**Background**
Pipeline contractors cut steel pipe in the field to replace valves, repair leaks and join new runs. On oil, gas and water lines a flame is often forbidden, and electric tools may be too. They need a hydraulic pipe cutting carriage that travels round the pipe by itself and leaves a cold, square cut. A specialist maker of pipeline tools will sell it through dealers, about 200 a year.

**Goals**
- Cut steel pipe from DN200 to DN2400, with walls up to 16 mm.
- Give 205 N m at the cutter, at up to 70 rpm.
- Cut once round a DN600 pipe within 30 minutes.
- Let the operator set the depth, and stop the feed while the cutter runs.
- Come to no harm from a jammed cut or a heavy hand on a spanner.

**Constraints**
- Two people lift it: 45 kg at most, without hoses or whatever holds it to the pipe.
- It works in 420 mm of length along the pipe and in a clear ring of 450 mm round it, hoses apart.
- It works at any position round the pipe, also underneath, and doesn't run away on the falling side.
- No electrical parts on the carriage. Rain, mud and chips are normal.
- Supply: a separate pump station with 21 L/min and a relief valve at 115 bar, through half-inch ISO 7241-A couplers.
- A middle-priced professional tool: cost matters, after reliability.
- The maker has a general shop for machining, sheet metal, welding, grinding and painting, and buys castings, forgings, mouldings, gears, heat treatment and plating.

The designer's answer:

**What the cut asks for**

I take a milling saw with a 4 mm kerf. In a 16 mm wall at 75 mm/min it removes 4 × 16 × 75 / 60 = 80 mm³/s. At about 5 J/mm³ that is 0.4 kW, or 55 N m at 70 rpm. The specified 205 N m leaves room for the plunge and for tooth shocks. On a 155 mm saw it means 205 / 0.0775 = 2.6 kN at the rim. Add 0.35 kN for a 36 kg carriage climbing the pipe, and the feed must push with 3.0 kN.

**Holding on to any pipe**

A clamped ring track guides well, but a DN2400 ring is over 7.6 m round. It would be a heavy load of its own, and each pipe size would need another. Driven friction wheels would need 3.0 / 0.15 = 20 kN of pressure on the pipe. So two 08B-2 roller chains, cut to suit each pipe, strap the carriage down, and sprockets walk along them. Little but the chains changes with the pipe.

Each of the four wheels is a 24-tooth duplex sprocket with a 114 mm tread disc beside it. Wheelbase is 225 mm. The disc is larger than the sprocket's 97 mm pitch circle, so it slips on the pipe by about a sixth. I accept that at this speed.

**Tightening without bending the frame**

Two arms on the front axle's line carry a sliding bar with two sprockets. Tr18x4 screws pull it forward through 66 mm. A chain without cranked links can only be cut in steps of 25.4 mm, which this covers with room to spare. Each screw's head grips through a tolerance ring that slips at 14 N m, at about 4 kN on the sprocket, or 2 kN in each strand. Stop screws in the side plates take the arms' moment.

The side plates are 8 mm 42CrMo4, bought hardened to a yield of 750 MPa. I estimate 490 MPa at the sharpest window corner, which rules out S355.

**Where the motor lies**

A motor in line with the cross shaft would save a bevel pair. But it would stand 140 mm outside the gearbox's coupler side, and with the arbor on the other side the width becomes 211 + 231 = 442 mm, too much. So the motor lies lengthwise between the plates.

A 100 cm³ orbital motor turns at about 200 rpm on 21 L/min. Bevels of 16 and 22 teeth and spur gears of 15 and 31 reduce that by 2.84, to 70 rpm. At 60 bar the motor's ideal torque is 95 N m, or 271 at the spindle, so a quarter may be lost before 205 is missed.

The spindle runs in two taper roller bearings. A needle bearing in the nose sits 43 mm from the saw's middle, where the front taper bearing alone would leave about 100. A flange on a 24 mm square turns the saw through two hardened pins.

**One motor for cut and feed**

A second motor would need its own valve and hoses. Instead a two-start worm on the spindle drives a 22-tooth wheel, and a single-start worm drives 26 teeth on the front axle. The ratio is 286, so the carriage moves 24 × 12.7 / 286 = 1.07 mm per turn of the saw, or 0.03 mm per tooth, at any oil flow. The second worm leads at 5 degrees, which should hold the carriage on the falling side.

The first wheel is clamped between friction faces and slips at an estimated 170 N m on the axle. The 3.0 kN push needs 3.0 × 48.6 = 146. A sliding dog, moved by a lever on the lid, stops the feed while the saw turns. A spring plunger locks the lever at both ends.

**Setting the depth**

A straight slide would pull the feed gears apart. The gearbox swings about the front axle instead, so the last worm stays in mesh, from 1 degree below level to 37 above. A Tr14x3 screw moves it, and two M12 studs clamp it in slots 165 mm from the axle. The screw leans as the gearbox swings, so its nut and its anchor both swivel.

**Making 200 a year**

- **Housing:** sand cast in A356 and heat treated to T6. Iron would weigh 2.7 times as much for the same walls, and a die isn't worth its price at this number. The mould parts at the worm shaft, with 1.2 degrees of draft, and a core forms the inside. The lid is milled from 6061 plate.
- **Plates, arms, tread discs and guard:** laser cut. The plates and arms are then bored, and the guard is rolled.
- **Shafts, sprockets, covers and screws:** turned, then milled where needed. The spindle, the dog, the spur gears and the worms are 16MnCr5, case-hardened.
- **Bought:** motor, bevels, throated worm wheels, saw, bearings, seals, couplers and fasteners.

**Oil, hoses and order of assembly**

The box is sealed by O-rings, lip seals and card gaskets, because it travels upside down. It takes about 2.2 L of gear oil. Two banjo fittings beside the motor point up, square to the lid, on every pipe. Led back and down instead, the hoses would meet the pipe above DN1000 and might burst.

The spindle goes in first, with its spur wheel and worm. Then come clutch and worm shaft, front axle, cross shaft and motor. The lid closes the box with lever and plunger already on it. The plates, bars and tensioner follow, then sprockets, guard and saw. One M20x1.5 nut frees the saw.

**Check against the brief**

- **DN200 to DN2400:** met for reach: fully raised, the saw clears a DN200 pipe by about 3.5 mm. The hold on large pipes is too weak and, once mended, to be tested.
- **16 mm walls:** met. The least depth is about 19 mm, on DN200, where the gearbox's belly meets the pipe. On DN2400 it is 27.
- **205 N m at 70 rpm:** met by calculation at the spindle. Gear life is to be tested. I estimate 1300 MPa on the spur flanks, the stage that limits life.
- **DN600 in 30 minutes:** met, about 26 at 70 rpm.
- **Depth and feed by hand:** met.
- **Overload:** not met at the depth screw. The clutch and the tension screws' heads are set to slip; the depth screw has no such limit, so before release its head must be made to slip too, at a torque to be worked out, and must cover the key socket in the screw's end. All three torques, and a stall at 115 bar, are to be tested.
- **45 kg:** met as drawn, on an estimate of 36 kg. The parts that the model lacks come on top, so the finished carriage is to be weighed.
- **420 mm along the pipe:** met as drawn, 367 over arbor and idler screws.
- **450 mm ring:** met as drawn, about 355 on DN200 with the tension screws run out, and about 350 on DN2400 with the couplers square to the lid and the saw raised. The parts that the model lacks must keep within this ring and the 420 mm.
- **Any position:** not met. On DN2400 the chains press the carriage down with 4 × 2 kN × sin 5° = 0.7 kN, only twice its weight and far below the saw's 2.6 kN, so a hard plunge may lift it. The teeth cut upward, so I take half of that as lift, but it acts 176 mm from the middle, outside the treads at 117, and tips the carriage. Before release, bolt-on outriggers must steepen the chains until they hold with 1.3 × (176 + 117) / 117 + 0.35 = 3.6 kN on every pipe. A stall can lift harder, and is to be tested there too. The worm's hold under vibration also needs proof: until then the carriage may run away on the falling side of any pipe. Before release a drag brake on its shaft must back it up, at a torque to be worked out. A worm without any friction would need 0.35 × 48.6 / 26 = 0.65 N m. The brake takes from the clutch, whose 170 N m against 146 is to be tested with it on.
- **Square cut:** not shown. The saw pushes 176 mm off the middle and may steer the carriage, so the step where the cut closes is to be measured.
- **Rain, mud and chips:** not shown. Gearbox and bearings are sealed, but the shaft seals have no dust lip and the screws lie open. A trial in wet grit must prove them.
- **No electrics, and the given supply:** met.
- **Cost:** not costed; all parts must be priced before release.

Some weak spots stay open. The top idlers have no tie between them and lean by about a degree under full tension. If the chains don't run true in trials, the side plates must be stiffened there. With the arms up and the saw raised, the screw collars pass the gearbox's nose cap by only about 2 mm, and the tolerances are still to be added up. As drawn, the front banjo bolt must be tightened until a flat faces the rear bearing housing, which a corner would all but touch with the gearbox at its lowest. That housing's flange must be cut back there, so that torque alone decides where the bolt stops. The first casting should be sectioned to look for voids.

The chain must follow its proper route, because the spindle nose swings through the shorter one. Before release a fixed guide must block that one. Where to screw it on is still to be worked out, as the side plate's struts already bend with 250 MPa. The model still lacks this guide, the cut in the rear bearing housing's flange, the outriggers, the drag brake and the depth screw's slipping head that covers its key socket.

design.py (build123d, millimetres) builds the pieces and their assembly, and ends with product, the parts list, where each made piece names the folder of its shop programs. Its other words: bodies: what moves as one, the first standing still; joins: how the copies of a body hold; joints: a tree, each at 0 in the pose drawn; stops: copies that meet at the end of a range; loops: pins that close a linkage; couples: gears, screws, belts and cables; followers: pushed along until they touch; rolls: how it runs on the floor; springs: their two ends; order: each copy with the way it comes from, and how far; show: about six seconds of the product at work; along: threaded on before the wire is fixed; pushed: stays until it is moved on; digs: goes into the ground; yearly: how many are made in a year; spec: the ratings, loads, sizes and flows of such a product; drives: what moves each axis; tools: tool points with their payload. Part 1 of 4:

FILE: design.py
"""Self-travelling hydraulic pipe cutter: carriage, gearbox, saw and chain tensioner."""
import functools
import math

from build123d import *


SIDES = (-1, 1)  # coupler side, blade side
BASE = (Align.CENTER, Align.CENTER, Align.MIN)
TOP = (Align.CENTER, Align.CENTER, Align.MAX)

# Fits: what comes off the shaft, or is added to it
SLIP, RUN, SEAT, PRESS = 0.02, 0.05, 0.01, 0.05
RING_PRESS = 0.02  # N7: off a bore that has to grip a bearing's outer ring
ARM_PLAY, SPACER_PLAY = 0.3, 0.8  # inside and outside the arms, which are as thick as the sheet comes and seat on their inner faces
EDGE, CENTRE_D, REAM_STOCK = 0.5, 4, 0.2
THREAD_UNDER = 0.05  # how far the chamfers and run-outs of trapezoidal threads pass their roots
ORING_CORD, ORING_DEPTH, ORING_WIDTH = 2, 1.6, 2.7
COARSE = {4: 0.7, 5: 0.8, 6: 1, 8: 1.25, 10: 1.5, 12: 1.75}
CLEAR = {4: 4.5, 5: 5.5, 6: 6.6, 8: 8.4, 10: 11}
SOCKET_HEAD = {4: (7, 3), 5: (8.5, 4), 6: (10, 5), 8: (13, 6), 10: (16, 8)}  # ISO 4762: head, key
COUNTERBORE = {5: (9, 5.5), 6: (11, 6.5)}
SUNK_HEAD = 2.24  # ISO 10642: head over thread diameter
KEYS = {5: (5, 3, 2.3), 6: (6, 3.5, 2.8), 8: (7, 4, 3.3), 10: (8, 5, 3.3)}  # DIN 6885, by width: height, depth in shaft, in hub
BALL = {"3202": (15, 35, 15.9), "6004": (20, 42, 12)}  # bore, outside, width
NEEDLE = (30, 37, 20)  # HK3020
SHIM = (37, 47, 1)  # DIN 988: under a cover's spigot, picked in steps of 0.1 to set a pair of taper roller bearings
TAPER = {"30202": (15, 35, 11.75, 11, 10), "30203": (17, 40, 13.25, 12, 11), "30204": (20, 47, 15.25, 14, 12),
         "32005": (25, 47, 15, 15, 11.5), "32006": (30, 55, 17, 17, 13)}  # bore, outside, width in all, of cone, of cup

# Frame: x and z from the front axle, y from the middle
WHEEL_D, WHEELBASE = 114, 225
AXLE_Z = WHEEL_D / 2
PLATE_T, PLATE_IN = 8, 99
PLATE_OUT = PLATE_IN + PLATE_T
PLATE_R = 36
TOP_BAR, IDLER, ANCHOR = (44, 185), (128, 173), (178, 57)
TOP_BAR_D, TOP_BAR_END, TOP_BAR_COLLAR = 16, PLATE_OUT + 13, (24, 2.5, 6)  # collar: diameter, length, length with its cone
STUD_D = 12
CLAMP_R, CLAMP_ANGLE, CLAMP_SLOT_W = 165, 31, 13
TILT, TILT_LOW, TILT_HIGH = 25, -1, 37
PLATE_CREST = [(-34, 12, 0), (32, 199, 14), (143, 194, 22), (161, 148, 40), (254, 21, 0), (205, -29, 0)]  # x, z, corner radius
COUPLER_FOOT = [(178, 2, 30), (125, 19, 60), (72, 10, 40), (50, 2, 20), (25, -25, 0)]
BLADE_FOOT = [(178, 2, 30), (143, 14, 8), (125, 66, 60), (100, 97, 20), (76, 96, 20), (52, 66, 30), (52, 8, 20), (25, -25, 0)]  # arch for the spindle
COUPLER_WINDOWS = [
    [(30, 144, 5), (57, 131, 60), (79, 115, 4), (54, 84, 4), (33, 92, 50), (11, 93, 4)],
    [(3, 83, 6), (54, 86, 14), (28, 45, 4), (-9, 48, 4)],
    [(92, 107, 4), (112, 88, 80), (127, 66, 4), (89, 41, 4), (82, 60, 50), (69, 76, 4)],
    [(62, 67, 4), (72, 50, 40), (77, 30, 5), (54, 19, 4), (44, 42, 4)],
    [(50, 184, 5), (103, 180, 6), (104, 155, 7)],
    [(189, 72, 4), (190, 90, 10), (169, 116, 80), (149, 143, 6), (125, 138, 6), (148, 120, 40), (163, 94, 60)],
    [(167, 75, 6), (214, 51, 5), (185, 24, 5), (156, 33, 60), (124, 41, 7), (141, 58, 40)]]
BLADE_WINDOWS = [
    [(26, 146, 5), (67, 130, 4), (47, 87, 5), (8, 102, 5)],
    [(3, 87, 4), (36, 77, 4), (27, 46, 4), (-9, 50, 4)],
    [(48, 188, 5), (104, 182, 8), (102, 159, 8)],
    [(134, 133, 7), (150, 145, 7), (195, 75, 4), (172, 87, 50), (150, 110, 60)]]

# Wheels and sprockets, for ISO 606 chain 08B-2; the two chains are cut to suit each pipe and laid on at the job.
# Each runs from the pipe under the front sprocket and up round its back, forward to the underside of the tension sprocket and round that,
# back over the top idler, down the front of the rear sprocket and under it to the pipe. So it stays 27 clear of the spindle nose at every depth.
CHAIN_PITCH, ROLLER_D, TOOTH_W, ROW_PITCH = 12.7, 8.51, 7, 13.92
ROW_IN = PLATE_OUT + 19  # the chain's pins, 31 long, pass 2 outside the clamp nuts and tread discs, and 2 inside the guard
ROW_OUT = ROW_IN + ROW_PITCH + TOOTH_W
WHEEL_TEETH, WHEEL_TIP, WHEEL_BARREL = 24, 101.5, 82
IDLER_TEETH, IDLER_TIP, IDLER_BARREL = 14, 62, 42
DISC_IN, DISC_OUT, DISC_BORE, DISC_SCREW_R = 114, 119, 36, 28
WHEEL_HUB_IN, WHEEL_FLOOR, WHEEL_HUB_OUT, WHEEL_RECESS, WHEEL_HUB_D = 108, 134, 144, 72, 40
WASHER_D, WASHER_T, LOCK_WASHER_T = 30, 3, 1.6
AXLE_END_D, AXLE_END = 20, 140.5
WHEEL_KEY = (6, 28, 124)  # width, length, middle
END_TAP = 20  # depth of the M6 holes in shaft ends
IDLER_IN, IDLER_BEARING, IDLER_LIP_D = 122, 128.5, 32  # one double-row bearing, centred under the two rows
CIRCLIP_D, CIRCLIP_T, CIRCLIP_GROOVE = 37, 1.5, 1.6  # DIN 472, for a bore of 35
STUB_FLANGE_D, STUB_FLANGE_OUT, STUB_PILOT, STUB_SCREW_R = 44, 116.5, 16, 15.5
STUB_END = IDLER_BEARING + BALL["3202"][2]
RING_SHOULDER = 19.5
REAR_AXLE_D, REAR_BEARING = 24, 96
REAR_FLANGE_D, REAR_FLANGE_IN, REAR_PILOT, REAR_SCREW_R = 71, 89, 47, 29.5

# Tensioner: lengths run along the slot from the end bar
ARM_LENGTH, ARM_DROP, ARM_ROOT_R, ARM_TIP_R = 202, 7.1, 40, 27
ARM_SWING = (-14, 1)  # the chains pull the arms up against their stops, with 305 N m each; there the collars still clear the raised gearbox
ARM_STOP_R, ARM_STOP_ANGLE, ARM_STOP_HEAD, ARM_STOP_L = 48, 42, (16, 6), 14  # a DIN 7984 M10 screw in each side plate, behind the tread disc
ARM_LOBE_R, ARM_LOBE_ARC, ARM_NOTCH_W = 51, (0, 80), 16.5
ARM_OUT = PLATE_IN - 0.15
ARM_IN = ARM_OUT - PLATE_T
SLOT_RISE, SLOT_W, SLOT_FROM, SLOT_TO = 3, 16, 33.8, 142
SLIDE_AT, SCREW_Y = 38, 71
TONGUE_D, TONGUE_W, TONGUE_END = 19.5, SLOT_W - 0.4, 124.5  # what runs in the slots, and bears 4 kN on each sprocket
BOSS_D, BOSS_FLATS, BOSS_IN, BOSS_CONE, WAIST_D, WAIST_BLEND = 40, 32, 54, 5, 24, 2
SEAT_D, SEAT_DEPTH = 28, 12  # the collars sink into the sliding bar, so that they needn't come near the gearbox
END_BAR_PILOT, END_BAR_END = 12, 113
TENSION_D, TENSION_PITCH = 18, 4  # ISO 2904 Tr18x4
TENSION_HEAD, TENSION_FLANGE, TENSION_NECK, TENSION_END = -85, -64, -50, 112
TENSION_HEX, HEX_L, HEAD_NECK_D, TENSION_FLANGE_D, TENSION_FLANGE_T, FLANGE_ROUND, HEAD_BOSS = 24, 15, 23, 41, 4.5, 2, (20, 3, 2.5)  # boss: diameter, length, blend
SLIP_TORQUE = 14  # N m: the head slips on its tolerance ring when the screw pulls with 4 kN; it takes 9 to slacken it again
JOURNAL_D, JOURNAL_END, JOURNAL_LEAD = 16, -81, (17.4, 1.5)
SLIP_RING, SLIP_RING_AT, SLIP_WAVES = (14.5, 10, 0.3), -75, 13  # bore, width, strip
SNAP_WIRE, SNAP_GAP, SNAP_AT, SNAP_ROOT_D = 1.6, 7, -78, 12.6  # DIN 7993 B16: it keeps a slipping head on its screw
SCREW_IN, SCREW_STOP_R = 10, 11.5  # from the place as drawn, until a pin under each screw meets its nut
COLLAR_D, COLLAR_L, COLLAR_EDGE, COLLAR_PIN = 27, 14, 1.5, 4
PIN_SLOT_L, PIN_SLOT_OUT = 6, 0.5  # the collar is run home and backed off, half a turn at most, until its pin finds this slot
COLLAR_THREAD, COLLAR_PITCH, COLLAR_RELIEF = 12, 1.25, (10.2, 2)  # the thread carries the chain's pull, the pin only locks it
NUT_D, NUT_SEAT, NUT_LIP_D = 22, 12, 19  # bronze nuts, on a shoulder in the end bar

# Gearbox: u (its x) along the motor, v (its z) square to the lid, both from the front axle
SPINDLE_U, MOTOR_V, LAY_Y, LAY_V = 110, 57.5, -45, 47
FRONT_R, REAR_R, JOINT_V = 47, 50, 100.5
WALL_Y, ROOM_Y, CORNER_R = (-88, 74), (-81, 67), 15
ROOM_FRONT_R, ROOM_REAR_R, ROOM_CORNER_R = 38.5, 42, 5
SUMP_R, SUMP_DROP, SUMP_Y = 36.5, 4, (-56, -16)  # lets the feed wheel pass under its worm
DRAFT, BLEND, NOSE_BLEND, BLOCK_BLEND = 1.2, 2.8, 6, 2
FACE_Y, CLAMP_FACE = 91, PLATE_IN - 0.05
HUB_FACE_Y, HUB_FACE_D = 90, 2 * ARM_LOBE_R + 2  # faced back to make room for the arms
HUB_R, SPINDLE_BOSS_R, CROSS_BOSS_R, STUD_BOSS_R = 44, 45, 38, 12
STUD = (CLAMP_R * math.cos(math.radians(CLAMP_ANGLE)), CLAMP_R * math.sin(math.radians(CLAMP_ANGLE)))
STUD_END, STUD_SOCKET = PLATE_OUT + 12, (6, 5)
STUD_ROOT_L, STUD_RELIEF, STUD_TAP, STUD_DRILL, STUD_BOSS_IN = 21, (9.4, 2.7), 23.7, 26.4, 60  # the studs' M12 roots, in blind bosses
GLASS_D, GLASS_PAD_R = 16, 13  # 2.2 L of gear oil stand at the middle of the glass when the gearbox is tilted 12 degrees
DRAIN, DRAIN_D, DRAIN_PAD_R = (55, -26), 12, 10
NOSE_U, NOSE_R, NOSE_IN, CAP_T, CAP_SCREW_R = -51, 31, -30, 7, 25.5
MOTOR_FACE, BLOCK_W, BLOCK_H, MOTOR_PILOT, MOTOR_BOLT_R, PINION_ROOM = 187.5, 90, 86, 80, 50, 64
RIB_U, WEB_Y, WEB_R, WEB_HOLE = (38, 57), (-10, 8), 22, 42
RIB_H = 12  # under twice the wall that feeds it; the worm's 5.2 kN of thrust bend its arms with 76 MPa
SWIVEL, SWIVEL_FACE, SWIVEL_FRONT, BLOCK_CAST = (181, 87), 46, 160.5, 50  # the motor's block is milled back from there to seat the swivel's eye
EYE_SCREW, FOOT_SCREW, FOOT_DOWEL, EYE_TAP = (165.5, 80), (171, 36), (175, 58), 15.6
GASKET_T, LID_T, LID_POCKET, PAD_H, PAD_BLEND = 0.5, 12, 5, 3, 2
LID_V = JOINT_V + GASKET_T
LID_TOP = LID_V + LID_T
PAD_TOP = LID_TOP + PAD_H
LID_MID = sum(WALL_Y) / 2
CORNER_SCREW_Y = 68
PLAIN_SCREWS = [*[(u, LID_MID + s * y) for u, y in ((-33, CORNER_SCREW_Y), (55, 71)) for s in SIDES], (-36, LID_MID)]
SHORT_SCREWS = [(143, LID_MID + s * CORNER_SCREW_Y) for s in SIDES]  # they end above the clamp studs
SEALED_SCREW, LID_RING = (146, LID_MID), (6.2, 10, 1)  # tapped through into the pinion's bore, so a copper ring seals its head
LID_SCREWS = [*PLAIN_SCREWS, *SHORT_SCREWS, SEALED_SCREW]
LID_DOWELS, DOWEL_D, DOWEL_L = [(-38, 28), (151, -48)], 5, 12
COLUMN_R, COLUMN_V = 8, 82
DATA_PLATE, DATA_SIZE, LABEL_T, LABEL_R, LABEL_ANGLE = (81, 23.5), (98, 67), 0.5, 100, 10
DATA_T = 0.8  # stiff enough to be tumbled

# Gears, shafts and bearings: 2.84 to 1 from motor to spindle, 286 to 1 from spindle to axle
MODULE, BACKLASH = 2.5, 0.2
PINION_TEETH, SPUR_TEETH, SHIFT = 15, 31, 0.4
BEVEL_MODULE, BEVEL_FACE, BEVEL_TEETH = 3.5, 16, (16, 22)
TAKEOFF_STARTS, TAKEOFF_D, TAKEOFF_TEETH = 2, 38.5, 22
FEED_STARTS, FEED_D, FEED_TEETH = -1, 28.75, 26  # left-handed
CUP_Y = 85  # backs of the spindle's and cross shaft's outer cups
SPINDLE_CONES = (TAPER["30204"][2] - CUP_Y, CUP_Y - TAPER["32006"][2])
SPUR_HUB, SPUR_FACE, SPUR_BORE, SPUR_KEY = (36, 66), (36, 64), 32, (10, 28, 51.2)
WORM_FACE, WORM_END, WORM_KEY = (-61, -29), -28, (6, 28, -46)
SPINDLE_MID_D, SPINDLE_COLLAR_D = 28, 37
WEB_CUP = WEB_Y[1] - TAPER["30202"][2]
BEVEL_HUB, BEVEL_KEY, PINION_FACE = (11, 35), (8, 22, 23.3), (35, 66)
PINION_BACK, MOTOR_SHAFT_END, MOTOR_SHAFT_D, MOTOR_KEY = 183, 150, 25, (8, 28, 168)
LAY_CUPS, FEED_WORM_HALF, LAY_NECK = (-41, 52), 21, 22
DOG_BORE, DOG_D, DOG_KEY, DOG_FROM, DOG_GROOVE_D = 16, 36, (5, 20, 82), 74, 26
JAWS, JAW_ANGLE, JAW_H, JAW_RAMP, JAW_BORE = 3, 40, 3.2, 0.5, 22
HUB_FACE, HUB_BORE, HUB_SLEEVE, HUB_END, LAY_END = 98, 14, 20, 134, 138
TAKEOFF_FACE, PRESSURE_T, DISC_SPRING_H = (102, 118), 3, 2.7
HUB_FLATS, HUB_FLATS_FROM, CLUTCH_NUT_H = 17.5, TAKEOFF_FACE[1] - 1.5, 9.6
FEED_HUB, FEED_FACE_W, FEED_KEY = (-58, -26), 18, (8, 32, -42)
AXLE_CUP, AXLE_MID_D, HUB_IN = 79, 30, 66
AXLE_CONE, TRUNNION_IN = AXLE_CUP - TAPER["32005"][2], AXLE_CUP + SHIM[2]
TRUNNION_FLANGE_D, TRUNNION_FLANGE_IN, TRUNNION_D, TRUNNION_SCREW_R = 76, 85, 48, 31
BUSH_ARM_D, BUSH_PLATE_D, BUSH_PRESS = 56, 54, 0.08  # pressing closes the bore by as much
SEAL_W, AXLE_SEAL_D, SPINDLE_SEAL_D, SPINDLE_SEAL_Y = 7, 40, 47, 88

# Covers, spindle nose, saw and guard
SHIM_OUT, COVER_D, COVER_OUT, COVER_SCREW_R = 94.5, 72, 98.5, 29.5
CROSS_COVER_D, CROSS_COVER_OUT, CROSS_SCREW_R, CROSS_SCREW_START = 63, 94, 27.5, 40
QUILL_FLANGE_D, QUILL_FLANGE_OUT, QUILL_SCREW_R, QUILL_D, QUILL_BORE, QUILL_END = 84, 97, 34.5, 50, 31, 154
QUILL_SCREW_ANGLES = (-30, 30, 90, 150, 210)
NEEDLE_END = 143  # of the spindle's outer bearing, next to the saw
ARBOR_D, ARBOR_FROM, ARBOR_COLLAR_D, ARBOR_COLLAR_L = 22, 170, 49, 11
SQUARE, SQUARE_L, DRIVE_D, DRIVE_FLATS = 24, 11, 56, 50  # the square that turns the drive flange, and the flats that hold it against the nut
BLADE_D, BLADE_T, BLADE_Y, BLADE_TEETH = 155, 4, 174, 36
BLADE_BORE, BLADE_PIN_HOLE, BLADE_PIN_R = 30, 7, 21  # saw bore 30 with pin holes 2/7/42
BLADE_HUB_D, BLADE_PLATE_D, BLADE_PLATE_T, BLADE_RIM_T = 50, 124, 3.4, 3.2  # only the tips and the hub have the kerf's width, so the plate runs free in the cut
NUT_Y, SPINDLE_END, ARBOR_THREAD, ARBOR_PITCH = 199, 211, 20, 1.5
GUARD_R, GUARD_T, GUARD_Y, GUARD_ARC = 86, 1.5, (QUILL_END, 186), (41, 125)
BRACKET_T, BRACKET_ARC, BRACKET_SCREW_R = 3, (68, 112), 21
ARROW_Y, ARROW_W, ARROW_ARC, ARROW_RIVETS, GUARD_RIVET_HOLE = 168, 12, (63, 111), (67, 107), 3.2

# Feed lever
LEVER_AT, LEVER_L, LEVER_SWING, CRANK_R = (82, -33), 78, 12, 10
LEVER_V, LEVER_HUB_D, LEVER_HUB_TOP, LEVER_BOSS_D, LEVER_BOSS_TOP, LEVER_ARM = PAD_TOP + 0.4, 24, 132, 20, 136, (120, 131)
CRANK_D, CRANK_DISC, CRANK_DISC_D, CRANK_SEAL_V, LEVER_PIN_V, LEVER_BUSH_D = 12, (68, 75), 36, 108, 124, 18
PIN_D, PIN_L, PRESS_PIN_HOLE = 6, 14, 5.97
STOP_ANGLE = LEVER_SWING + 2 * math.degrees(math.asin((LEVER_BOSS_D + PIN_D) / 4 / LEVER_L))
DOG_GROOVE_U = LEVER_AT[0] + CRANK_R * math.sin(math.radians(LEVER_SWING))
PLUNGER_TIP, PLUNGER_COLLAR, PLUNGER_LIFT, PLUNGER_STEM = 112, (119, 123), 5, 5
SLEEVE_SPIGOT, SPRING_TOP, SLEEVE_TOP, KNOB_PIN_V, KNOB_TOP, LEVER_SET_V = 12, 150, 158, 163.5, 173, 131
SLEEVE_D, KNOB_D, KNOB_NECK_D, KNOB_NECK, KNOB_ROUND = 16, 19, 16, (160.5, 168), 1.2
SPRING_OD, SPRING_WIRE, SPRING_COILS, SPRING_FREE = 7, 0.7, 12, 36

# Depth screw, along its axis from the anchor
DEPTH_Y, DEPTH_D, DEPTH_PITCH = 65, 14, 3  # ISO 2904 Tr14x3
DEPTH_JOURNAL, DEPTH_FOOT, DEPTH_COLLAR, DEPTH_HEAD, DEPTH_TOP, DEPTH_PIN = 10, -22, (11, 14), 164, 186, 175
DEPTH_HEX, DEPTH_SOCKET = 19, (5, 4)
SWIVEL_D, SWIVEL_FLATS, EYE_SIZE, EYE_OUT, EYE_HOLE = 22, 16, 28, 82, 20  # the barrel nut lies in its eye on both sides of the screw
FOOT_U, FOOT_V, FOOT_OUT = 185, 27, 54
ANCHOR_D, ANCHOR_FLATS, POST_D, POST_IN, POST_FOOT = 24, 18, 18, 77, (32, 95)  # the anchor turns on a post that is screwed hard to the plate

# Motor and its fittings
MOTOR_U = MOTOR_FACE + GASKET_T
MOTOR_FLANGE_T, MOTOR_NECK_D, MOTOR_D, MOTOR_CONE, MOTOR_SEAMS, MOTOR_END = 11, 66, 85, (254, 262), (288, 308), 321
MOTOR_FLARE, MOTOR_SEAM_W, MOTOR_FINE_SEAM, MOTOR_END_BOLTS = (80, 219), 1, 282, (7, 33, 13, 15)  # flare: diameter, end; bolts: count, radius, across flats, washer
MOTOR_BLEND, PORT_BLEND, CONE_BLENDS = 3, 4, (5, 2)
PORTS, PORT_FACE, PORT_D, PORT_PITCH = [(227, 55), (263, 63)], 56, 20.955, 1.814  # u, v; ISO 228 G1/2
BANJO_W, BANJO_D, BANJO_STEM, STEM_L, RING_T = 26, 34, 40, 14, 1.5
GRIP_D, GRIP_RINGS, GRIP_NOTCH = 34, (63.5, 65.5, 67.5), (42, 8, 4, 14.5)  # the female coupler's sleeve; notch: start, length, width, floor


# ---------------------------------------------------------------- sketches and features that many pieces share

def polar(r, angle):
    return r * math.cos(math.radians(angle)), r * math.sin(math.radians(angle))


def circle_of(count, r, start=45):
    return [polar(r, start + 360 * k / count) for k in range(count)]


def stepped(start, outside, inside=(), edge=EDGE, blends=()):
    """Half section of a turned piece. Each step is (diameter, end) or, for a cone, (diameter, end, diameter there).
    Each blend (diameter, station, radius) rounds a corner; the other outer corners are chamfered."""
    def trace(steps):
        points, z = [], start
        for d, end, *cone in steps:
            points += [Vector(d / 2, z), Vector((cone or [d])[0] / 2, end)]
            z = end
        return points

    ring = trace(outside) + trace(inside or [(0, outside[-1][1])])[::-1]
    ring = [p for k, p in enumerate(ring) if (p - ring[k - 1]).length > 1e-6]
    corners, radii = [], [(Vector(d / 2, z), r) for d, z, r in blends]
    for k, p in enumerate(ring):
        before, after = p - ring[k - 1], ring[(k + 1) % len(ring)] - p
        square = before.normalized().cross(after.normalized()).Z > 0.999 and all(p != corner for corner, _ in radii)
        if edge and square and p.X > 0 and min(before.length, after.length) > 1.9 * edge:
            corners += [p - before.normalized() * edge, p + after.normalized() * edge]
        else:
            corners.append(p)
    corners = [p for k, p in enumerate(corners) if (p - corners[k - 1]).length > 1e-6]
    with BuildSketch(Plane.XZ) as section:
        Polygon(*[(p.X, p.Y) for p in corners], align=None)
        for corner, r in radii:
            fillet(section.vertices().sort_by_distance(corner)[0], r)
    return section.sketch


def chamfered(d, end, edge=EDGE):
    return [(d, end - edge), (d, end, d - 2 * edge)]


def both_ends(half):
    """The steps of a shaft that is the same each side of its middle, from its first end."""
    ends = [0, *[step[1] for step in half[:-1]]]
    return [*[(cone[0], -end, d) if cone else (d, -end) for (d, _, *cone), end in zip(half[:0:-1], ends[:0:-1])], *half]


def groove(root, start, width, depth=10):
    return stepped(start, [(root + 2 * depth, start + width)], [(root, start + width)], edge=0)


def oring_groove(bore, middle):
    return groove(bore - 2 * ORING_DEPTH, middle - ORING_WIDTH / 2, ORING_WIDTH, depth=2 * ORING_DEPTH)


def rounded(corners):
    """A polygon with a radius of its own at each corner."""
    with BuildSketch() as shape:
        with BuildLine():
            Polyline(*[c[:2] for c in corners], close=True)
        make_face()
        for x, y, r in corners:
            if r:
                fillet(shape.vertices().sort_by_distance((x, y, 0))[0], r)
    return shape.sketch


def sector(inner, outer, start, end):
    with BuildSketch() as shape:
        with BuildLine():
            ThreePointArc(*[polar(outer, a) for a in (start, (start + end) / 2, end)])
            ThreePointArc(*[polar(inner, a) for a in (start, (start + end) / 2, end)])
            for a in (start, end):
                Line(polar(inner, a), polar(outer, a))
        make_face()
    return shape.sketch


def arc_slot(r, start, end, width):
    with BuildSketch() as shape:
        add(sector(r - width / 2, r + width / 2, start, end))
        with Locations(polar(r, start), polar(r, end)):
            Circle(width / 2)
    return shape.sketch


def holes(places, d, start, end, plane=Plane.XY):
    """Plain round holes between two heights above a plane, as solids to subtract."""
    return [plane * Pos(x, y, min(start, end)) * Solid.make_cylinder(d / 2, abs(end - start)) for x, y in places]


def tapped(places, d, face, depth, plane=Plane.XY, pitch=None):
    """Blind threads, at the major diameter, over their deeper core holes. A positive depth goes down from the face."""
    pitch, way = pitch or COARSE[d], math.copysign(1, depth)
    return holes(places, d, face, face - depth, plane) + holes(places, d - pitch, face, face - depth - way * 2 * pitch, plane)


def reamed(places, d, face, depth, plane=Plane.XY):
    """Blind dowel holes, over their deeper drilled holes."""
    return holes(places, d, face, face - depth, plane) + holes(places, d - REAM_STOCK, face, face - depth - math.copysign(1, depth), plane)


def sunk(places, d, face, through, plane=Plane.XY):
    """Countersunk clearance holes from a face to the height 'through'."""
    head, way = SUNK_HEAD * d / 2, math.copysign(1, face - through)
    cone = Solid.make_cone(head, CLEAR[d] / 2, head - CLEAR[d] / 2, Plane((0, 0, face), z_dir=(0, 0, -way)))
    return holes(places, CLEAR[d], face, through, plane) + [plane * Pos(x, y) * cone for x, y in places]


def counterbored(places, d, face, through):
    wide, deep = COUNTERBORE[d]
    return holes(places, CLEAR[d], face, through) + holes(places, wide, face, face - math.copysign(deep, face - through))


def centre_holes(*ends):
    """The 60 degree centres that a shaft is turned on."""
    return [Solid.make_cone(CENTRE_D / 2, 0, CENTRE_D / 2 * math.sqrt(3), Plane((0, 0, z), z_dir=(0, 0, -math.copysign(1, z)))) for z in ends]


def cross_hole(d, z, reach=60):
    return Solid.make_cylinder(d / 2, 2 * reach, Plane((-reach, 0, z), z_dir=(1, 0, 0)))


def keyseat(d, key):
    """Sketch of a closed keyway on its floor, on the +x side of a shaft."""
    width, length, middle = key
    with BuildSketch(Plane.YZ.offset(d / 2 - KEYS[width][1])) as slot:
        with Locations((0, middle)):
            SlotOverall(length, width, rotation=90)
    return slot.sketch


def keyway(bore, width, reach=500):
    return Solid.make_box(bore / 2 + KEYS[width][2], width, reach, Plane((0, -width / 2, -reach / 2)))


def flats(across, middle, length):
    """Two flats square to x, as solids to subtract."""
    return [Solid.make_box(20, 80, length, Plane((x, -40, middle - length / 2))) for x in (across / 2, -across / 2 - 20)]


def hexagon(across, z=0):
    with BuildSketch(Plane.XY.offset(z)) as shape:
        RegularPolygon(across / 2, 6, major_radius=False)
    return shape.sketch


def off_hexagon(across, z):
    """What is milled off round a hexagon."""
    with BuildSketch(Plane.XY.offset(z)) as shape:
        Circle(across)
        RegularPolygon(across / 2, 6, major_radius=False, mode=Mode.SUBTRACT)
    return shape.sketch


def key_socket(size, face):
    """A broached hexagon socket (across, deep) over its drilled hole, as solids to subtract."""
    across, deep = size
    return [Solid.extrude(hexagon(across, face).face(), (0, 0, -deep)), *holes([(0, 0)], across, face, face - deep - 1)]


def helical_groove(d, depth, floor, flank, lead, through, start, end):
    """One turn a solid of a groove with a flat floor, which crosses +x at the height 'through'. A negative lead is left-handed, a negative depth lies in a bore."""
    mouth, spread = d / 2 + math.copysign(0.3, depth), floor / 2 + (abs(depth) + 0.3) * math.tan(math.radians(flank))
    with BuildPart() as turn:
        with BuildLine() as path:
            Helix(abs(lead), abs(lead), d / 2, lefthand=lead < 0)
        with BuildSketch(Plane.XZ):
            Polygon((d / 2 - depth, -floor / 2), (mouth, -spread), (mouth, spread), (d / 2 - depth, floor / 2), align=None)
        sweep(path=path.line, is_frenet=True)
    first, last = math.floor((start - spread - through) / abs(lead)), math.ceil((end + spread - through) / abs(lead))
    return [Pos(0, 0, through + k * abs(lead)) * turn.part for k in range(first, last)]


def trapezoid(pitch):
    """Depth, floor and flank angle of an ISO 2904 thread."""
    return pitch / 2 + 0.25, 0.366 * pitch - 0.13, 15


def nut_trapezoid(pitch):
    depth, floor, flank = trapezoid(pitch)
    return -depth, floor + BACKLASH, flank


def thread_chamfer(pitch):
    """At 45 degrees to just past the root, so that a trapezoidal thread's ends leave no feather edge."""
    return trapezoid(pitch)[0] + THREAD_UNDER


def nut_mouth(d, pitch):
    return d - pitch + 2 * thread_chamfer(pitch)


def screw_crest(d, pitch, start, end):
    """The steps of a trapezoidal screw before its groove is cut."""
    edge = thread_chamfer(pitch)
    return [(d - 2 * edge, start + edge, d), *chamfered(d, end, edge)]


def nut_thread(d, pitch, through, start, end):
    """The core hole, countersinks and groove of a trapezoidal nut, as solids to subtract in turn."""
    core, edge, mouth = d - pitch, thread_chamfer(pitch), nut_mouth(d, pitch)
    with BuildPart() as bore:
        revolve(stepped(start, [(mouth, start + edge, core), (core, end - edge), (core, end, mouth)], edge=0), Axis.Z)
    return [bore.part, *helical_groove(core, *nut_trapezoid(pitch), pitch, through, start, end)]


def threaded_length(d, pitch, start, end):
    """A length of trapezoidal screw, as a solid to add."""
    with BuildPart() as rod:
        revolve(stepped(start, screw_crest(d, pitch, start, end), edge=0), Axis.Z)
        for turn in helical_groove(d, *trapezoid(pitch), pitch, start + pitch / 3, start, end):
            add(turn, mode=Mode.SUBTRACT)
    return rod.part


def lead_angle(starts, d):
    return math.degrees(math.asin(starts * MODULE / d))


def worm_lead(starts, d):
    return math.pi * d * math.tan(math.radians(lead_angle(starts, d)))


def worm_form(starts, d):
    """Depth, floor and flank angle of a worm's groove."""
    depth, flank = 2.25 * MODULE, 20
    return depth, worm_lead(starts, d) / starts / 2 + BACKLASH - 2 * (depth - MODULE) * math.tan(math.radians(flank)), flank


def worm(starts, d, through, start, end):
    lead = worm_lead(starts, d)
    with BuildPart() as threads:
        revolve(stepped(start, [(d + 2 * MODULE, end)], edge=0), Axis.Z)
        for k in range(abs(starts)):
            for turn in helical_groove(d + 2 * MODULE, *worm_form(starts, d), lead, through + k * lead / starts, start, end):
                add(turn, mode=Mode.SUBTRACT)
    return threads.part


def tip_diameter(teeth, shift):
    return MODULE * (teeth + 2 + 2 * shift)


def involute(teeth, shift):
    """Section of a hobbed gear with a tooth on +x."""
    pitch, pressure = MODULE * teeth / 2, math.radians(20)
    base, tip, root = pitch * math.cos(pressure), pitch + MODULE * (1 + shift), pitch - MODULE * (1.25 - shift)
    half = (MODULE * (math.pi / 2 + 2 * shift * math.tan(pressure)) - BACKLASH) / 2 / pitch + math.tan(pressure) - pressure
    foot = root + 0.3 * MODULE

    def width(r):
        roll = math.acos(min(base / r, 1))
        return math.degrees(half - math.tan(roll) + roll)

    radii = [foot + (tip - foot) * k / 5 for k in range(6)]
    step = 360 / teeth
    toe = min(width(foot) + math.degrees(0.22 * MODULE / root), 0.48 * step)
    with BuildSketch() as gear:
        with BuildLine():
            for a in (k * step for k in range(teeth)):
                for s in SIDES:
                    Spline(*[polar(r, a + s * width(r)) for r in radii])
                    Line(polar(foot, a + s * width(foot)), polar(root, a + s * toe))
                ThreePointArc(*[polar(tip, a + s * width(tip)) for s in (-1, 0, 1)])
                Line(polar(root, a + toe), polar(root, a + step - toe))
        make_face()
    return gear.sketch


def worm_wheel(teeth, starts, d, width):
    """A throated wheel with a tooth on +x. Its gaps are what a hob of the worm's own size leaves, so that the two touch along lines."""
    lead = worm_lead(starts, d)
    pitch = lead / starts
    rolling = teeth * pitch / 2 / math.pi
    centres, rim, hob_tip = rolling + d / 2, rolling + MODULE + 0.5, d / 2 + 1.25 * MODULE

    def flank(z, side, r):
        """The furthest that the hob's thread sweeps round the circle r of the section at z."""
        angles = []
        for k in range(41):
            reach = (math.sqrt(hob_tip ** 2 - z ** 2) - centres + r) * k / 40 + centres - r
            along = lead * math.atan2(z, reach) / 2 / math.pi + side * (pitch / 4 - (math.hypot(z, reach) - d / 2) * math.tan(math.radians(20)))
            swing = math.acos(min((centres - reach) / r, 1))
            angles += [side * (s * swing - (s * r * math.sin(swing) - along) / rolling) for s in SIDES]
        return (*polar(r, math.degrees(side * max(angles))), z)

    def section(z):
        root = centres - math.sqrt(hob_tip ** 2 - z ** 2) + 0.15
        with BuildLine() as outline:
            flanks = [Spline(*[flank(z, s, root + (rim + 0.3 - root) * k / 6) for k in range(7)]) for s in SIDES]
            for end in (0, 1):
                Line(flanks[0] @ end, flanks[1] @ end)
        return outline.wire()

    gap = Solid.make_loft([section((width + 0.6) * k / 6) for k in range(-3, 4)])
    with BuildPart() as wheel:
        with BuildSketch(Plane.XZ):
            Rectangle(rim, width, align=(Align.MIN, Align.CENTER))
            with Locations((centres, 0)):
                Circle(d / 2 - MODULE, mode=Mode.SUBTRACT)
        revolve(axis=Axis.Z)
        add([Rot(0, 0, 360 * (k + 0.5) / teeth) * gap for k in range(teeth)], mode=Mode.SUBTRACT)
    return wheel.part


def sprocket_outline(teeth, tip):
    """ISO 606 tooth gaps: a roller seat and two flank arcs."""
    seat, flank, opening = 0.51 * ROLLER_D, 0.12 * ROLLER_D * (teeth + 2), (130 - 90 / teeth) / 2
    centre = Vector(CHAIN_PITCH / 2 / math.sin(math.pi / teeth), 0)
    with BuildSketch() as gap:
        with BuildLine():
            rim = [centre + Vector(polar(seat, 180 + s * opening)) for s in SIDES]
            ThreePointArc(rim[0], centre - Vector(seat, 0), rim[1])
            tips = []
            for s, p in zip(SIDES, rim):
                pivot, turn = p + Vector(polar(flank, 180 + s * opening)), math.degrees(0.75 * ROLLER_D / flank)
                points = [pivot + Vector(polar(flank, s * (opening - turn * k / 2))) for k in range(3)]
                ThreePointArc(*points)
                tips.append(points[-1])
            Polyline(tips[0], Vector(tip / 2 + 3, 0), tips[1])
        make_face()
    with BuildSketch() as outline:
        Circle(tip / 2 + 0.2)
        with PolarLocations(0, teeth):
            add(gap.sketch, mode=Mode.SUBTRACT)
    return outline.sketch


def tooth_rows(barrel, tip):
    """The steps of two rows of teeth with their side relief."""
    relief, steps = 1.2, []
    for z in (ROW_IN, ROW_IN + ROW_PITCH):
        steps += [(barrel, z), (tip - 10, z + relief, tip), (tip, z + TOOTH_W - relief), (tip, z + TOOTH_W, tip - 10)]
    return steps


def jaw_gaps(start):
    return [Pos(0, 0, start) * sector(JAW_BORE / 2 - 2, DOG_D / 2 + 1, a + JAW_ANGLE / 2, a + 360 / JAWS - JAW_ANGLE / 2) for a in range(0, 360, 360 // JAWS)]


# ---------------------------------------------------------------- frame

IDLER_SCREWS = circle_of(4, STUB_SCREW_R, 30)
REAR_SCREWS = circle_of(4, REAR_SCREW_R)


def about(centre, places):
    return [(centre[0] + x, centre[1] + y) for x, y in places]


def plate_blank(foot, windows):
    with BuildSketch() as blank:
        add(rounded(PLATE_CREST + foot))
        with Locations((0, 0), (WHEELBASE, 0)):
            Circle(PLATE_R + 0.5)
        for window in windows:
            add(rounded(window), mode=Mode.SUBTRACT)
        ease = math.degrees((CLAMP_SLOT_W - STUD_D) / 2 / CLAMP_R)  # the slot's ends stop the studs
        add(arc_slot(CLAMP_R, CLAMP_ANGLE + TILT_LOW + ease, CLAMP_ANGLE + TILT_HIGH - ease, CLAMP_SLOT_W), mode=Mode.SUBTRACT)
    return blank.sketch


PLATE_BORES = [((0, 0), BUSH_PLATE_D), ((WHEELBASE, 0), REAR_PILOT), (IDLER, STUB_PILOT)]
ARM_STOP = polar(ARM_STOP_R, ARM_STOP_ANGLE)
PLATE_HOLES = [(TOP_BAR, STUD_D + 0.5), (ARM_STOP, 10.3)]
PLATE_TAPS = about(IDLER, IDLER_SCREWS) + about((WHEELBASE, 0), REAR_SCREWS)


def side_plate(foot, windows, cut_holes):
    with BuildPart() as plate:
        extrude(plate_blank(foot, windows), PLATE_T, dir=(0, 0, 1))
        for place, d in PLATE_BORES + cut_holes:
            add(holes([place], d, 0, PLATE_T), mode=Mode.SUBTRACT)
        add(holes(PLATE_TAPS, 5, 0, PLATE_T), mode=Mode.SUBTRACT)
    return plate.part


def make_coupler_side_plate():
    return side_plate(COUPLER_FOOT, COUPLER_WINDOWS, PLATE_HOLES)


def make_blade_side_plate():
    return side_plate(BLADE_FOOT, BLADE_WINDOWS, [*PLATE_HOLES, (ANCHOR, CLEAR[8])])


def make_top_bar():
    collar, rim, cone = TOP_BAR_COLLAR
    with BuildPart() as bar:
        revolve(stepped(-TOP_BAR_END, both_ends([(TOP_BAR_D, PLATE_IN - cone), (TOP_BAR_D, PLATE_IN - rim, collar), (collar, PLATE_IN), (STUD_D, TOP_BAR_END)]), edge=1), Axis.Z)
        add(centre_holes(-TOP_BAR_END, TOP_BAR_END), mode=Mode.SUBTRACT)
    return bar.part


def make_pivot_bush():
    with BuildPart() as bush:
        revolve(stepped(HUB_FACE_Y + 0.1, [(BUSH_ARM_D - 0.1, PLATE_IN), (BUSH_PLATE_D + BUSH_PRESS, PLATE_OUT)], [(TRUNNION_D, PLATE_OUT)], edge=0.4), Axis.Z)
    return bush.part


def make_rear_bearing_housing():
    end = REAR_BEARING + BALL["6004"][2] - 0.5
    with BuildPart() as housing:
        revolve(stepped(REAR_FLANGE_IN, [(REAR_FLANGE_D, PLATE_IN), (REAR_PILOT - RUN, end)], [(26, REAR_BEARING - 1), (36, REAR_BEARING), (BALL["6004"][1], end)]), Axis.Z)
        add(counterbored(REAR_SCREWS, 5, REAR_FLANGE_IN, PLATE_IN), mode=Mode.SUBTRACT)
    return housing.part


def end_taps(end):
    return tapped([(0, 0)], 6, end, END_TAP) + tapped([(0, 0)], 6, -end, -END_TAP)


def make_rear_axle():
    with BuildPart() as axle:
        revolve(stepped(-AXLE_END, both_ends([(REAR_AXLE_D, REAR_BEARING), (BALL["6004"][0] + SEAT, WHEEL_HUB_IN), (AXLE_END_D - SLIP, AXLE_END)])), Axis.Z)
        for s in SIDES:
            extrude(keyseat(AXLE_END_D, (*WHEEL_KEY[:2], s * WHEEL_KEY[2])), 10, mode=Mode.SUBTRACT)
        add(end_taps(AXLE_END), mode=Mode.SUBTRACT)
    return axle.part


DISC_SCREWS = circle_of(4, DISC_SCREW_R, 60)


def make_wheel_sprocket():
    washer_seat = WHEEL_HUB_OUT - WASHER_T
    with BuildPart() as wheel:
        revolve(stepped(WHEEL_HUB_IN, [(26, WHEEL_HUB_IN + 1), (DISC_BORE - RUN, DISC_OUT), *tooth_rows(WHEEL_BARREL, WHEEL_TIP)],
                        [(AXLE_END_D, washer_seat), (WASHER_D + 2, WHEEL_HUB_OUT), (WHEEL_RECESS, ROW_OUT)], edge=0.4), Axis.Z)
        extrude(sprocket_outline(WHEEL_TEETH, WHEEL_TIP), ROW_OUT + 1, mode=Mode.INTERSECT)
        revolve(groove(WHEEL_HUB_D, WHEEL_FLOOR, WHEEL_HUB_OUT - WHEEL_FLOOR, (WHEEL_RECESS - WHEEL_HUB_D) / 2), Axis.Z, mode=Mode.SUBTRACT)
        add(holes(DISC_SCREWS, 6, DISC_OUT, WHEEL_FLOOR), mode=Mode.SUBTRACT)
        add(keyway(AXLE_END_D, WHEEL_KEY[0]), mode=Mode.SUBTRACT)
    return wheel.part


def make_tread_disc():
    with BuildPart() as disc:
        revolve(stepped(DISC_IN, [(WHEEL_D, DISC_OUT)], [(DISC_BORE, DISC_OUT)], edge=0), Axis.Z)
        add(sunk(DISC_SCREWS, 6, DISC_IN, DISC_OUT), mode=Mode.SUBTRACT)
    return disc.part


def make_wheel_washer():
    with BuildPart() as washer:
        revolve(stepped(WHEEL_HUB_OUT - WASHER_T, [(WASHER_D, WHEEL_HUB_OUT)], [(CLEAR[6], WHEEL_HUB_OUT)], edge=0), Axis.Z)
    return washer.part


def make_idler_washer():
    with BuildPart() as washer:
        revolve(stepped(STUB_END, [(RING_SHOULDER, STUB_END + 0.5), (WASHER_D, ROW_OUT)], [(CLEAR[6], ROW_OUT)], edge=0.3), Axis.Z)
    return washer.part


def idler_section():
    return stepped(IDLER_IN, tooth_rows(IDLER_BARREL, IDLER_TIP), [(BALL["3202"][1] - RING_PRESS, STUB_END), (IDLER_LIP_D, ROW_OUT)])


def make_idler_sprocket():
    with BuildPart() as idler:
        revolve(idler_section(), Axis.Z)
        add(holes([(0, 0)], CIRCLIP_D, IDLER_BEARING - CIRCLIP_GROOVE, IDLER_BEARING), mode=Mode.SUBTRACT)
        extrude(sprocket_outline(IDLER_TEETH, IDLER_TIP), ROW_OUT + 1, mode=Mode.INTERSECT)
    return idler.part


def make_idler_stub():
    with BuildPart() as stub:
        revolve(stepped(PLATE_IN, [(STUB_PILOT - 3, PLATE_IN + 1.5, STUB_PILOT - SLIP), (STUB_PILOT - SLIP, PLATE_OUT), (STUB_FLANGE_D, STUB_FLANGE_OUT), (RING_SHOULDER, IDLER_BEARING), (BALL["3202"][0], STUB_END - 0.2)]), Axis.Z)
        add(counterbored(IDLER_SCREWS, 5, STUB_FLANGE_OUT, PLATE_OUT), mode=Mode.SUBTRACT)
        add(tapped([(0, 0)], 6, STUB_END - 0.2, END_TAP), mode=Mode.SUBTRACT)
    return stub.part


# ---------------------------------------------------------------- tensioner

ARM_BORES = [((0, 0), BUSH_ARM_D), ((-ARM_LENGTH, 0), END_BAR_PILOT)]


def make_tension_arm():
    lean = math.degrees(math.asin((ARM_ROOT_R - ARM_TIP_R) / ARM_LENGTH))
    root = [polar(ARM_ROOT_R, s * (90 + lean)) for s in SIDES]
    tip = about((-ARM_LENGTH, 0), [polar(ARM_TIP_R, s * (90 + lean)) for s in SIDES])
    ease = math.degrees((ARM_NOTCH_W - ARM_STOP_HEAD[0]) / 2 / ARM_STOP_R)  # the notch's ends meet the stop screw's head
    low, high = [ARM_STOP_ANGLE - ARM_DROP + swing for swing in ARM_SWING]
    with BuildPart() as arm:
        with BuildSketch() as outline:
            with BuildLine():
                ThreePointArc(root[0], (ARM_ROOT_R, 0), root[1])
                ThreePointArc(tip[0], (-ARM_LENGTH - ARM_TIP_R, 0), tip[1])
                for a, b in zip(root, tip):
                    Line(a, b)
            make_face()
            add(sector(ARM_ROOT_R - 1, ARM_LOBE_R, *ARM_LOBE_ARC))
            add(arc_slot(ARM_STOP_R, low + ease, high - ease, ARM_NOTCH_W), mode=Mode.SUBTRACT)
            fillet([v for v in outline.vertices() if abs(math.hypot(v.X, v.Y) - ARM_LOBE_R) < 0.01], 1.5)
            fillet([outline.vertices().sort_by_distance((*polar(ARM_ROOT_R, a), 0))[0] for a in ARM_LOBE_ARC], 8)
            with Locations(*about((-ARM_LENGTH, 0), [polar((SLOT_FROM + SLOT_TO) / 2, SLOT_RISE)])):
                SlotCenterToCenter(SLOT_TO - SLOT_FROM, SLOT_W, rotation=SLOT_RISE, mode=Mode.SUBTRACT)
        extrude(amount=PLATE_T)
        for place, d in ARM_BORES:
            add(holes([place], d, 0, PLATE_T), mode=Mode.SUBTRACT)
    return arm.part


def barrel(side):
    """Half section of one of the end bar's crowned bosses, with its blends into the waist."""
    middle, half, waist = side * SCREW_Y, SCREW_Y - BOSS_IN, WAIST_D / 2
    ends = [middle + s * half for s in SIDES]
    feet = [middle + s * (half + WAIST_BLEND) for s in SIDES]
    with BuildSketch(Plane.XZ) as section:
        with BuildLine():
            ThreePointArc((waist + WAIST_BLEND, ends[0]), (BOSS_D / 2, middle), (waist + WAIST_BLEND, ends[1]))
            for s, end, foot in zip(SIDES, ends, feet):
                RadiusArc((waist + WAIST_BLEND, end), (waist, foot), s * WAIST_BLEND)
            Polyline((waist, feet[0]), (0, feet[0]), (0, feet[1]), (waist, feet[1]))
        make_face()
    return section.sketch


def end_bar_blank():
    with BuildPart() as bar:
        revolve(stepped(-END_BAR_END, both_ends([(WAIST_D, ARM_IN), (END_BAR_PILOT - RUN, ARM_OUT - 2.5), (10, END_BAR_END)])), Axis.Z)
        for s in SIDES:
            revolve(barrel(s), Axis.Z)
        add(centre_holes(-END_BAR_END, END_BAR_END), mode=Mode.SUBTRACT)
    return bar.part


def make_end_bar():
    with BuildPart() as bar:
        add(end_bar_blank())
        for s in SIDES:
            add(flats(BOSS_FLATS, s * SCREW_Y, 2 * (SCREW_Y - BOSS_IN)), mode=Mode.SUBTRACT)
            add(holes([(0, s * SCREW_Y)], NUT_D, -BOSS_D, NUT_SEAT, Plane.YZ) + [cross_hole(NUT_LIP_D, s * SCREW_Y)], mode=Mode.SUBTRACT)
    return bar.part


SLIDE_SHOULDER, SLIDE_END, SEAT_FLOOR = ARM_IN - ARM_PLAY, STUB_END - 0.2, BOSS_FLATS / 2 - SEAT_DEPTH


def sliding_bar_blank():
    with BuildPart() as bar:
        revolve(stepped(-SLIDE_END, both_ends([(WAIST_D, BOSS_IN), (BOSS_D - 2 * BOSS_CONE, BOSS_IN + BOSS_CONE, BOSS_D), *chamfered(BOSS_D, SLIDE_SHOULDER, BOSS_CONE), (TONGUE_D, TONGUE_END),
                                               (BALL["3202"][0], SLIDE_END)]), blends=[(WAIST_D, s * BOSS_IN, WAIST_BLEND) for s in SIDES]), Axis.Z)
        add(end_taps(SLIDE_END), mode=Mode.SUBTRACT)
    return bar.part


def make_sliding_bar():
    with BuildPart() as bar:
        add(sliding_bar_blank())
        for s in SIDES:
            add([Rot(0, 0, 90) * side for side in flats(TONGUE_W, s * (SLIDE_SHOULDER + TONGUE_END) / 2, TONGUE_END - SLIDE_SHOULDER)], mode=Mode.SUBTRACT)
            add(flats(BOSS_FLATS, s * SCREW_Y, 50), mode=Mode.SUBTRACT)
            add([cross_hole(TENSION_D + 0.5, s * SCREW_Y), *holes([(0, s * SCREW_Y)], SEAT_D, SEAT_FLOOR, BOSS_D, Plane.YZ)], mode=Mode.SUBTRACT)
    return bar.part


def make_sprocket_spacer():
    with BuildPart() as spacer:
        revolve(stepped(ARM_OUT + SPACER_PLAY, [(26, IDLER_BEARING - 2), (RING_SHOULDER, IDLER_BEARING)], [(TONGUE_D + 0.1, TONGUE_END), (15.1, IDLER_BEARING)], edge=0.3), Axis.Z)
    return spacer.part


COLLAR_FROM = TENSION_END - COLLAR_L
TENSION_THREAD = (TENSION_NECK + TENSION_PITCH, COLLAR_FROM)
NUT_GROOVE = (TENSION_THREAD[0] + TENSION_PITCH / 3 + TENSION_PITCH / 2) % TENSION_PITCH  # over a crest of the screw


def tension_nut_section():
    return stepped(-BOSS_FLATS / 2, chamfered(NUT_D + PRESS, NUT_SEAT), [(TENSION_D - TENSION_PITCH, NUT_SEAT)], edge=0)

def make_tension_nut():
    with BuildPart() as nut:
        revolve(tension_nut_section(), Axis.Z)
        for turn in nut_thread(TENSION_D, TENSION_PITCH, NUT_GROOVE, -BOSS_FLATS / 2, NUT_SEAT):
            add(turn, mode=Mode.SUBTRACT)
    return nut.part


HEX_END, HEAD_END = TENSION_HEAD + HEX_L, TENSION_FLANGE + HEAD_BOSS[1]
SLIP_GROOVE, SNAP_GROOVE = (SLIP_RING_AT - 0.1, SLIP_RING[1] + 0.2), (SNAP_AT - SNAP_WIRE / 2 - 0.1, SNAP_WIRE + 0.2)  # start, width
SCREW_STOP_AT, COLLAR_PIN_AT = -BOSS_FLATS / 2 - SCREW_IN - PIN_D / 2, TENSION_END - COLLAR_L / 2


def tension_screw_section(shank):
    """shank: the steps along the thread."""
    journal = JOURNAL_D - RUN
    relief = TENSION_D - 2 * thread_chamfer(TENSION_PITCH)  # run-out for the threading tool
    return stepped(JOURNAL_END, [(journal - 2 * EDGE, JOURNAL_END + EDGE, journal), (journal, SNAP_GROOVE[0]), (SNAP_ROOT_D, sum(SNAP_GROOVE)), (journal, SLIP_GROOVE[0]),
                                 (SLIP_RING[0], sum(SLIP_GROOVE)), (journal, HEAD_END + 0.2), (TENSION_D, TENSION_NECK), (relief, TENSION_THREAD[0]), *shank,
                                 (COLLAR_RELIEF[0], COLLAR_FROM + COLLAR_RELIEF[1]), *chamfered(COLLAR_THREAD, TENSION_END, 0.8)], edge=0)


def make_tension_screw():
    with BuildPart() as screw:
        revolve(tension_screw_section([(COLLAR_THREAD, COLLAR_FROM)]), Axis.Z)
        with BuildSketch(Plane.YZ):
            with Locations((0, COLLAR_PIN_AT + PIN_SLOT_OUT)):
                SlotOverall(PIN_SLOT_L, COLLAR_PIN, rotation=90)
        extrude(amount=COLLAR_THREAD, both=True, mode=Mode.SUBTRACT)
        add(threaded_length(TENSION_D, TENSION_PITCH, *TENSION_THREAD))
        add(reamed([(0, SCREW_STOP_AT)], PRESS_PIN_HOLE, -SCREW_STOP_R, -PIN_L, Plane.YZ), mode=Mode.SUBTRACT)
    return screw.part


def screw_head_section():
    crest, under = TENSION_HEX / math.cos(math.pi / 6) + 0.3, TENSION_FLANGE - TENSION_FLANGE_T
    boss, _, blend = HEAD_BOSS
    return stepped(TENSION_HEAD, [(TENSION_HEX - 1, TENSION_HEAD + 1.5, crest), (crest, HEX_END), (HEAD_NECK_D, under), (TENSION_FLANGE_D, TENSION_FLANGE), (boss, HEAD_END)],
                   [(0, JOURNAL_END), (JOURNAL_D, HEAD_END - JOURNAL_LEAD[1]), (JOURNAL_D, HEAD_END, JOURNAL_LEAD[0])], edge=0,
                   blends=[(TENSION_FLANGE_D, under, FLANGE_ROUND), (TENSION_FLANGE_D, TENSION_FLANGE, FLANGE_ROUND), (boss, TENSION_FLANGE, blend)])


def make_screw_head():
    """It turns the screw by friction alone, so that no spanner can bend the frame."""
    with BuildPart() as head:
        revolve(screw_head_section(), Axis.Z)
        extrude(off_hexagon(TENSION_HEX, TENSION_HEAD), HEX_L, mode=Mode.SUBTRACT)
        add(holes([(0, 0)], JOURNAL_D + SNAP_WIRE, SNAP_GROOVE[0], sum(SNAP_GROOVE)), mode=Mode.SUBTRACT)
    return head.part


def make_screw_collar():
    with BuildPart() as collar:
        revolve(stepped(COLLAR_FROM, [(COLLAR_D, TENSION_END)], [(COLLAR_THREAD, TENSION_END)], edge=0), Axis.Z)
        chamfer(collar.edges().filter_by(GeomType.CIRCLE).group_by(SortBy.RADIUS)[-1], COLLAR_EDGE)
        add(cross_hole(COLLAR_PIN, COLLAR_PIN_AT), mode=Mode.SUBTRACT)
    return collar.part


# ---------------------------------------------------------------- gearbox housing and lid

ACROSS = Plane((0, 0, 0), x_dir=(1, 0, 0), z_dir=(0, -1, 0))  # sketch in u, v; its height is -y
LENGTHWISE = Plane.YZ  # sketch in y, v; its height is u
SLOPE = math.tan(math.radians(DRAFT))
TRUNNION_SCREWS = circle_of(4, TRUNNION_SCREW_R)
COVER_SCREWS = circle_of(4, COVER_SCREW_R, 40)
CROSS_SCREWS = circle_of(3, CROSS_SCREW_R, CROSS_SCREW_START)
QUILL_SCREWS = [polar(QUILL_SCREW_R, a) for a in QUILL_SCREW_ANGLES]
CAP_SCREWS = circle_of(4, CAP_SCREW_R)
MOTOR_BOLTS = circle_of(4, MOTOR_BOLT_R)
SPINDLE, CROSS = (SPINDLE_U, 0), (SPINDLE_U, MOTOR_V)


def flipped(places):
    """A pattern on the blade side, as it lies in u and v."""
    return [(x, -y) for x, y in places]


def trough(front, rear, top, y):
    """Side outline of the box at y: round about axle and spindle, upright above them."""
    lean = math.degrees(math.asin((rear - front) / SPINDLE_U))
    low = [polar(front, 270 - lean), about(SPINDLE, [polar(rear, 270 - lean)])[0]]
    with BuildSketch(ACROSS.offset(-y)) as outline:
        with BuildLine():
            ThreePointArc((-front, 0), polar(front, 225), low[0])
            Line(*low)
            ThreePointArc(low[1], about(SPINDLE, [polar(rear, 315)])[0], (SPINDLE_U + rear, 0))
            Polyline((SPINDLE_U + rear, 0), (SPINDLE_U + rear, top), (-front, top), (-front, 0))
        make_face()
    return outline.sketch


def rim_edges(part, top):
    """Edges of the two side faces, without those along the top."""
    sides = part.faces().filter_by(Plane.XZ).sort_by(Axis.Y)
    return [e for f in (sides[0], sides[-1]) for e in f.edges() if e.center().Z < top - 1]


def box_body(top):
    """The drafted box; the mould parts at the worm shaft."""
    with BuildPart() as body:
        loft([trough(FRONT_R - SLOPE * abs(y - LAY_Y), REAR_R - SLOPE * abs(y - LAY_Y), top, y) for y in (WALL_Y[0], LAY_Y, WALL_Y[1])], ruled=True)
        fillet(rim_edges(body.part, top), CORNER_R)
    return body.part


def boss(place, r, root, face):
    """A drafted boss along y, r at its face."""
    way = math.copysign(1, face - root)
    return Solid.make_cone(r + SLOPE * abs(face - root), r, abs(face - root), Plane((place[0], root, place[1]), z_dir=(0, way, 0)))


def motor_block(stock):
    with BuildPart() as block:
        for y, drop in ((LAY_Y, SLOPE * BLOCK_W), (BLOCK_CAST, 0)):
            with BuildSketch(ACROSS.offset(-y)):
                Polygon((150, JOINT_V - BLOCK_H - drop), (MOTOR_FACE + stock, JOINT_V - BLOCK_H - drop), (MOTOR_FACE + stock, JOINT_V + stock), (150, JOINT_V + stock), align=None)
        loft(ruled=True)
    return block.part


def housing_outside(stock=0):
    """The solid outside of the casting, with machining stock on its faces."""
    face, less = FACE_Y + stock, SLOPE * stock
    body = box_body(JOINT_V + stock)
    nose = Solid.make_cone(NOSE_R + 6, NOSE_R - stock / 2, 12 + stock, Plane((NOSE_U + 12, LAY_Y, LAY_V), z_dir=(-1, 0, 0)))
    bosses = [boss(CROSS, CROSS_BOSS_R - less, WALL_Y[1] - 5, face), boss(CROSS, GLASS_PAD_R - less, WALL_Y[0] + 5, -face), boss(DRAIN, DRAIN_PAD_R - less, WALL_Y[0] + 12, -face),
              *[boss(place, r - less, wall - s * (CORNER_R + 2), s * face) for s, wall in zip(SIDES, WALL_Y) for place, r in (((0, 0), HUB_R), (SPINDLE, SPINDLE_BOSS_R), (STUD, STUD_BOSS_R))]]
    for added, blend in (([nose], NOSE_BLEND), (bosses, BLEND)):
        with BuildPart() as blended:
            add([body, *added])
            fillet(new_edges(body, *added, combined=blended.part), blend)
        body = blended.part
    block = motor_block(stock)
    with BuildPart() as outside:
        add([body, block])
        fillet(new_edges(body, block, combined=outside.part).filter_by(Axis.Z), BLOCK_BLEND)
    return outside.part
